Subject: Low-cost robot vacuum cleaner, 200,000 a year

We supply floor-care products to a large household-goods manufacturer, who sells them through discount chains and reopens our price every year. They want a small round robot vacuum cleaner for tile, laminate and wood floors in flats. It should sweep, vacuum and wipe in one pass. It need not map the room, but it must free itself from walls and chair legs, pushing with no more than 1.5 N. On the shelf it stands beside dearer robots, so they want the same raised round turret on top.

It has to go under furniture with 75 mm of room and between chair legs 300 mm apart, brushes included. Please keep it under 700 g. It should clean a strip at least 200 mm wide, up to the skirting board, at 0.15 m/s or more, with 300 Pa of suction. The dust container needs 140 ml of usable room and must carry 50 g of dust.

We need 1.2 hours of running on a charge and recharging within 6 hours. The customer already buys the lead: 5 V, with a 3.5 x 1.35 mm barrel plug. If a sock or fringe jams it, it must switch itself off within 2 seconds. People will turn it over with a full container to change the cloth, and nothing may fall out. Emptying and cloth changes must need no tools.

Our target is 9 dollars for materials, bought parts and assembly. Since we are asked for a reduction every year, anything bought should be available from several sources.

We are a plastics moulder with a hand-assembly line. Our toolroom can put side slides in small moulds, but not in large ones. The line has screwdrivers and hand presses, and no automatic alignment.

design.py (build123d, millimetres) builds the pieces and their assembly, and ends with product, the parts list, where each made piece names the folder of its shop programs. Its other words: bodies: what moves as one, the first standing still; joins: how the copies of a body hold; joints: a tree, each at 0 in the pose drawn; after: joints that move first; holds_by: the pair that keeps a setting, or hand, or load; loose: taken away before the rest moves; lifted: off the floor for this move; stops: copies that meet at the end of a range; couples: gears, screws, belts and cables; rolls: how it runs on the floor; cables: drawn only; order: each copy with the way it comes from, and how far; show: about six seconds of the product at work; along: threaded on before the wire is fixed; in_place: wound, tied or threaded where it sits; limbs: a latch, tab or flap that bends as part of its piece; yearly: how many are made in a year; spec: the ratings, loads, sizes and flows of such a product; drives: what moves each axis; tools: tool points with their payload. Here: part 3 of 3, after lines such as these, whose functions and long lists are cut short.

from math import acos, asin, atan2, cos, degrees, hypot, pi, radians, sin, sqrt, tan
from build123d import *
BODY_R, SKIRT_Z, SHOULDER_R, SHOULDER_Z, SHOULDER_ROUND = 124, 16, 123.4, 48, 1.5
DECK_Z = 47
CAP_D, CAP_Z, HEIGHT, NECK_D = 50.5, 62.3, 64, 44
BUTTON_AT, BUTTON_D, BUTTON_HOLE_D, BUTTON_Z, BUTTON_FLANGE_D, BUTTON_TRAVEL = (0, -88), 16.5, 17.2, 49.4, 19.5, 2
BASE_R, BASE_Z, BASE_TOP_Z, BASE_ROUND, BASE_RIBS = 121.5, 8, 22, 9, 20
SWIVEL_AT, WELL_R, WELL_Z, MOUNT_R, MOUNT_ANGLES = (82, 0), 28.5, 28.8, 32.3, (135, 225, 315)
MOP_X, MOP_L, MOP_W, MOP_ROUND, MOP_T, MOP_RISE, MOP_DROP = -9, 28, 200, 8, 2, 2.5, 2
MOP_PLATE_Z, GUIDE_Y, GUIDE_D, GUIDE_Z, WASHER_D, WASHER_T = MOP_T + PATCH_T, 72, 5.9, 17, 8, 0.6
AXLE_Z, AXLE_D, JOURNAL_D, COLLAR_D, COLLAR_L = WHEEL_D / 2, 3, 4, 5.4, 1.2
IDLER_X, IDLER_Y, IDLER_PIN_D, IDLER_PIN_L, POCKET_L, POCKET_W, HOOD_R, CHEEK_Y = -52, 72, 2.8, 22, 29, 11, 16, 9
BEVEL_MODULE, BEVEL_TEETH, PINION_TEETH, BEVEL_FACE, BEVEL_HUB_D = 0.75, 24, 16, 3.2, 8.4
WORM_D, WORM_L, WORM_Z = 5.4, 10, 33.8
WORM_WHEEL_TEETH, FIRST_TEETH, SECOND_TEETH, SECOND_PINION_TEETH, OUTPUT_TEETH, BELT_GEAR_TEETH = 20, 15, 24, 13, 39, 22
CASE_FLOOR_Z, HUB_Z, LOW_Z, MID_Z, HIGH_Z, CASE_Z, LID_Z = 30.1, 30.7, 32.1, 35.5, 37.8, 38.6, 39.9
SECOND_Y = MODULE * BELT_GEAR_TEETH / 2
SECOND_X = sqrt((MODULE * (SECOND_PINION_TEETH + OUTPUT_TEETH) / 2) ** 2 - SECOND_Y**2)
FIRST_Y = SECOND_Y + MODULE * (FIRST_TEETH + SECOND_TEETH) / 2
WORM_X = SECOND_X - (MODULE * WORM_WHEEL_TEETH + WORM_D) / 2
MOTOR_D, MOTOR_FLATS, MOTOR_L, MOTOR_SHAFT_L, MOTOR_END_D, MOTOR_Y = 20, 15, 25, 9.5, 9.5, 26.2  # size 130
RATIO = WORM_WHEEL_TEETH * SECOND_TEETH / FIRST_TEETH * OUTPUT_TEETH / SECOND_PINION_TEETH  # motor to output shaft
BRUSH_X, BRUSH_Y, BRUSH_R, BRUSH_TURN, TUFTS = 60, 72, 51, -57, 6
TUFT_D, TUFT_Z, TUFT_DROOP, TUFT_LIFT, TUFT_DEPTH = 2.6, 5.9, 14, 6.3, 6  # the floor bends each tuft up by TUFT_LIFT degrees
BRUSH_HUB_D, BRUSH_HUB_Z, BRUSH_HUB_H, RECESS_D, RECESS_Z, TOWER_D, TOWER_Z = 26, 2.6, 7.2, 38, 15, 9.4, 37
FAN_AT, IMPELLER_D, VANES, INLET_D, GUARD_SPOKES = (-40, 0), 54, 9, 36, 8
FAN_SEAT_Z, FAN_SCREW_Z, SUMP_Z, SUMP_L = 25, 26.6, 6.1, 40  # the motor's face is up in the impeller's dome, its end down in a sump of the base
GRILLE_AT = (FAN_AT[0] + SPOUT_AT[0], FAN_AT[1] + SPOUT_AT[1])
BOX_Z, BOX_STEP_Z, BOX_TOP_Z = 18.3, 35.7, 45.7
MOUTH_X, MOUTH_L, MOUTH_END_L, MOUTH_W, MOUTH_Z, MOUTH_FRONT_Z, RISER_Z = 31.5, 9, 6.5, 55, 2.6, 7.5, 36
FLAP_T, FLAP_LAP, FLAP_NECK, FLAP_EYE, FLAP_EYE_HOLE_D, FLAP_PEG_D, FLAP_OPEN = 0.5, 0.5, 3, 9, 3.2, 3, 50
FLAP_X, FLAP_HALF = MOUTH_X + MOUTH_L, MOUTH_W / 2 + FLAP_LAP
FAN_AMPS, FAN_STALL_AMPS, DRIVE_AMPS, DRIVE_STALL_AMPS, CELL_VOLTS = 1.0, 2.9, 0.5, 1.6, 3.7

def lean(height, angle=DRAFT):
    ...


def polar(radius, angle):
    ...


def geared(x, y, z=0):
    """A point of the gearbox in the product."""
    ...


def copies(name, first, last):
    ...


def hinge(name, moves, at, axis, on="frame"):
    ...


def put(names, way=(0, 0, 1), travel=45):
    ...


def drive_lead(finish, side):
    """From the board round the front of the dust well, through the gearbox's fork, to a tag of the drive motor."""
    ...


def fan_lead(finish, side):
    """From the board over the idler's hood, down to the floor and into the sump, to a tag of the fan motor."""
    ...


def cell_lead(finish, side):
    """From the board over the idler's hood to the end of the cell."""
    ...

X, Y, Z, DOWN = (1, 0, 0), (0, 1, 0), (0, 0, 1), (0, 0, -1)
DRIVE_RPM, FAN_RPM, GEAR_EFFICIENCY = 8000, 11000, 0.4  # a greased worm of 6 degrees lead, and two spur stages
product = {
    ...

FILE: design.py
    "joints": [
        hinge("output shaft", "output", geared(0, 0, WELL_Z), Z),
        # The bevels are a differential: the axle turns while the carrier stands, and the carrier swings once the body is held back by about 0.8 N.
        # The carrier really runs on the gearbox's kingpin; its angle is counted from the output shaft here
        hinge("swivel", "carrier", geared(0, 0, WELL_Z), Z, on="output"),
        hinge("drive axle", "axle", geared(0, 0, AXLE_Z), Y, on="carrier"),
        hinge("second shaft", "second", geared(SECOND_X, SECOND_Y, MID_Z), Z),
        hinge("worm wheel", "first", geared(SECOND_X, FIRST_Y, MID_Z), Z),
        hinge("drive rotor", "rotor", geared(WORM_X, MOTOR_Y, WORM_Z), Y),
        hinge("idle shaft", "idle", geared(SECOND_X, -SECOND_Y, MID_Z), Z),
        hinge("left brush", "left brush", (BRUSH_X, BRUSH_Y, TOWER_Z), Z),
        hinge("right brush", "right brush", (BRUSH_X, -BRUSH_Y, TOWER_Z), Z),
        hinge("left idler", "left idler", (IDLER_X, IDLER_Y, AXLE_Z), Y),
        hinge("right idler", "right idler", (IDLER_X, -IDLER_Y, AXLE_Z), Y),
        hinge("fan", "impeller", (*FAN_AT, FAN_SEAT_Z), Z),
        {"name": "button", "type": "slide", "on": "frame", "moves": "button", "at": [*BUTTON_AT, BUTTON_Z], "axis": DOWN, "range": [0, BUTTON_TRAVEL],
         "holds_by": ["Switch-1", "Switch plunger-1"]},
        {"name": "mop float", "type": "slide", "on": "frame", "moves": "mop plate", "at": [MOP_X, 0, GUIDE_Z], "axis": Z, "range": [-MOP_DROP, MOP_RISE],
         "holds_by": "load", "lifted": True},  # it rests on the floor, and hangs on its screws when the robot is picked up
        {"name": "cover", "type": "slide", "on": "frame", "moves": "cover", "at": [0, 0, DECK_Z], "axis": Z, "range": [0, 90], "loose": True},
        {"name": "dust box", "type": "slide", "on": "frame", "moves": "dust box", "at": [0, 0, BOX_STEP_Z], "axis": Z, "range": [0, 50], "loose": True, "after": {"cover": 90}},
        {"name": "mop", "type": "slide", "on": "mop plate", "moves": "mop", "at": [MOP_X, 0, MOP_T], "axis": DOWN, "range": [0, 20], "loose": True},
    ],
    "stops": [
        {"joint": "button", "at": 0, "between": ["Button-1", "Shell-1"]},
        {"joint": "button", "at": BUTTON_TRAVEL, "between": ["Switch plunger-1", "Switch-1"]},
        {"joint": "mop float", "at": -MOP_DROP, "between": ["Mop screw-1", "Base-1"]},
        {"joint": "mop float", "at": MOP_RISE, "between": ["Mop plate-1", "Base-1"]},
    ],
    "limbs": [{"name": "flap", "of": "Flap-1", "box": [[-2 * MOUTH_L, -FLAP_HALF - 1, -1], [FLAP_NECK, FLAP_HALF + 1, 1]], "at": [FLAP_X, 0, RISER_Z], "axis": Y, "range": [0, FLAP_OPEN]}],
    "couples": [
        {"follows": "swivel", "drive": "drive axle", "ratio": -PINION_TEETH / BEVEL_TEETH, "between": ["Bevel gear-1", "Axle pinion-1"]},  # the bevel gear drives the axle
        # The ratios are listed from the output shaft back; the power runs from the worm forward
        {"follows": "second shaft", "drive": "output shaft", "ratio": -OUTPUT_TEETH / SECOND_PINION_TEETH, "between": ["Second gear-1", "Output gear-1"]},
        {"follows": "worm wheel", "drive": "second shaft", "ratio": -SECOND_TEETH / FIRST_TEETH, "between": ["Worm wheel-1", "Second gear-1"]},
        {"follows": "drive rotor", "drive": "worm wheel", "ratio": WORM_WHEEL_TEETH, "between": ["Worm-1", "Worm wheel-1"]},
        {"follows": "idle shaft", "drive": "second shaft", "ratio": -1, "between": ["Belt gear-2", "Belt gear-1"]},
        {"follows": "left brush", "drive": "second shaft", "between": ["Brush pulley-1", "Belt gear-1"], "belt": "Belt-1"},
        {"follows": "right brush", "drive": "idle shaft", "between": ["Brush pulley-2", "Belt gear-2"], "belt": "Belt-2"},
    ],
    "drives": [
        {"joint": "output shaft", "by": ["Drive motor-1", "Drive rotor-1"], "rated": 0.0009 * RATIO * GEAR_EFFICIENCY, "peak": 0.0036 * RATIO * GEAR_EFFICIENCY,
         "speed": 6 * DRIVE_RPM / RATIO},
        {"joint": "fan", "by": ["Fan motor-1", "Fan rotor-1"], "rated": 0.0016, "peak": 0.005, "speed": 6 * FAN_RPM},
    ],
    "tools": [{"on": "Dust box-1", "at": [MOUTH_X + MOUTH_L / 2, 0, MOUTH_Z], "payload_kg": 0.05}],
    "rolls": {"along": X, "wheels": [["drive axle", "Tyre-1", "Tyre-2"], ["left idler", "Tyre-3"], ["right idler", "Tyre-4"]], "driven_by": "drive axle"},
    # Cell rail: 3.7 V from the cell through Cell plug-1 (10 A) and a 2 A resettable fuse, 1.5 A running. The motors start one after the other, so 2.9 A at starting; 4.5 A if both jam.
    # The cell's thermistor works on the protection circuit in its sleeve, so it has two leads only.
    # Charge rail: 5 V 0.7 A from the charging socket, through a diode against reversal and a switch that opens above 6.5 V, into the TP4056, which gives the cell 0.67 A up to 4.2 V.
    # It lights the lamp until the cell is full, and holds the controller in reset, so the motors can't run on the lead.
    # Switched rail: 3.7 V 10 mA from the button's switch to the controller and the lamp. With it off both gates fall, and both motors stop.
    # Fan motor, 1.0 A, 2.9 A at stall: MOSFET Q1 (5.7 A), shunt R5, Plug-1 (3 A). Drive motor, 0.5 A, 1.6 A at stall: MOSFET Q2 (5.7 A), shunt R6, Plug-2 (3 A).
    # The controller cuts both within a second when either jams. There are no brakes or encoders.
    # The board has pads for two makers' controllers; either one is fitted, with its own program.
    "cables": [route(finish, side) for route in (cell_lead, fan_lead, drive_lead) for finish, side in (("red plastic", 1), ("black plastic", -1))],
    "order": [
        put("Base-1"),
        {"group": "left wheel", "steps": [put("Wheel hub-3"), put("Tyre-3", Y, 12), put("Idler axle-1", Y, 20)]},
        {"group": "right wheel", "steps": [put("Wheel hub-4"), put("Tyre-4", Y, 12), put("Idler axle-2", Y, 20)]},
        put("@left wheel", DOWN), put("@right wheel", DOWN),
        {"group": "drive motor", "steps": [put(["Drive motor-1", "Drive rotor-1"]), put("Capacitor-1"), put("Worm-1", (0, -1, 0), 12)]},
        {"group": "output", "steps": [put("Shaft-1"), put("Output gear-1")]},
        {"group": "second", "steps": [put("Second gear-1"), put("Gear shaft-1")]},
        {"group": "gearbox lid", "steps": [put("Gearbox lid-1"), put("Idle pin-1", DOWN), put("Belt gear-2")]},
        # Both last gears are pressed to their shoulders on the bench: the gear shaft stands on the second gear, whose hub meets the case, the output shaft on an anvil through the lid
        {"group": "gearbox", "steps": [put("Gearbox case-1"), put("Short shaft-1"), put("@drive motor"), put("Worm wheel-1"), put("@output"), put("@second"), put("@gearbox lid"),
                                       put(copies("Small screw", 1, 3)), put("Belt gear-1"), put("Carrier-1", DOWN), put("Bevel gear-1", DOWN)]},
        put("@gearbox"), put(copies("Screw", 7, 9)),
        {"group": "axle", "steps": [put("Axle-1"), put("Axle pinion-1", (0, -1, 0)), put("Wheel hub-1", Y), put("Wheel hub-2", (0, -1, 0)),
                                    put("Tyre-1", Y), put("Tyre-2", (0, -1, 0))]},
        put("@axle", DOWN), put("Carrier cap-1", DOWN), put(copies("Small screw", 4, 5), DOWN),
        put("Scraper-1"), put("Clamp bar-1"), put(copies("Small screw", 8, 10)),
        put(copies("Brush spindle", 1, 2), DOWN), put(copies("Brush pulley", 1, 2)), put(copies("Small screw", 6, 7)),
        {"put": copies("Belt", 1, 2), "in_place": "wound"},  # closed rings, stretched over their pulleys
        {"group": "mop plate", "steps": [put("Mop plate-1"), put(copies("Hook patch", 1, 2), DOWN)]},
        put("@mop plate", DOWN), put(copies("Mop screw", 1, 2)),
        put("Cell-1"), put("Cell strap-1"), put(copies("Screw", 14, 15)),
        {"group": "fan motor", "steps": [put(["Fan motor-1", "Fan rotor-1"]), put("Capacitor-2")]},
        {"group": "fan", "steps": [put("Fan plate-1"), put("@fan motor", DOWN), put(copies("Motor screw", 1, 2)), put("Impeller-1")]},
        put("Grille-1"), put("@fan"), put("Fan housing-1"), put(copies("Screw", 10, 13)), put("Fan seal-1"),
        {"group": "board", "steps": [put("Board-1"), put(["Switch-1", "Switch plunger-1"]), put(["Charging socket-1", "Lamp-1", "Cell header-1", *copies("Header", 1, 2)])]},
        put("@board"), put(copies("Screw", 16, 17)), put("Plug-1", (-1, 0, 0), 10), put("Plug-2", X, 10), put("Cell plug-1", (-1, 0, 0), 10), put("Button-1"),
        put("Shell-1"), put(copies("Screw", 1, 6), DOWN), put(copies("Magnet", 1, 3)),
        {"group": "filter", "steps": [put("Filter frame-1"), put("Filter cloth-1")]},
        {"group": "dust box", "steps": [put("Dust box-1"), put("Flap-1"), put("@filter"), put("Dust box lid-1")]},
        put("@dust box", travel=55),
        {"group": "turret", "steps": [put("Turret-1"), put("Turret cap-1")]},
        {"group": "cover", "steps": [put("Cover-1"), put(copies("Magnet", 4, 6), DOWN), put("@turret")]},
        put("@cover"),
        *[{"group": f"brush {n + 1}", "steps": [put(f"Brush hub-{n + 1}"), *[
            put(f"Tuft-{n * TUFTS + k + 1}", (*polar(1, turn + 360 / TUFTS * k), -lean(1, TUFT_DROOP)), 10) for k in range(TUFTS)]]}
          for n, turn in enumerate((-BRUSH_TURN, BRUSH_TURN))],
        put("@brush 1", DOWN), put("@brush 2", DOWN),
        put("Mop cloth-1", DOWN),
    ],
    "show": [
        {"move": {"button": BUTTON_TRAVEL}, "seconds": 0.4},
        {"light": True, "move": {"flap": FLAP_OPEN}, "seconds": 0.3},
        {"move": {"drive axle": 1080, "output shaft": 720, "fan": 7200}, "seconds": 2, "steady": True},
        {"move": {"output shaft": 1080, "fan": 10800}, "seconds": 1.2, "steady": True},
        {"move": {"button": 0, "flap": 0}, "seconds": 0.3},
        {"move": {"cover": 90}, "seconds": 1},
        {"move": {"dust box": 50}, "seconds": 1},
    ],
    "spec": {
        "grams": 610,
        "size": [None, 2 * BODY_R, HEIGHT],
        "volts": CELL_VOLTS,
        "watts": 5.6,
        "run_hours": 1.2,
        "flows": [{"of": "air", "bar": 0.003, "in": [MOUTH_X + MOUTH_L / 2, 0, MOUTH_Z + 1], "out": [GRILLE_AT[0], GRILLE_AT[1] + 1.9, BASE_Z + 1], "open": {"flap": FLAP_OPEN}, "bore": 2}],
    },
}
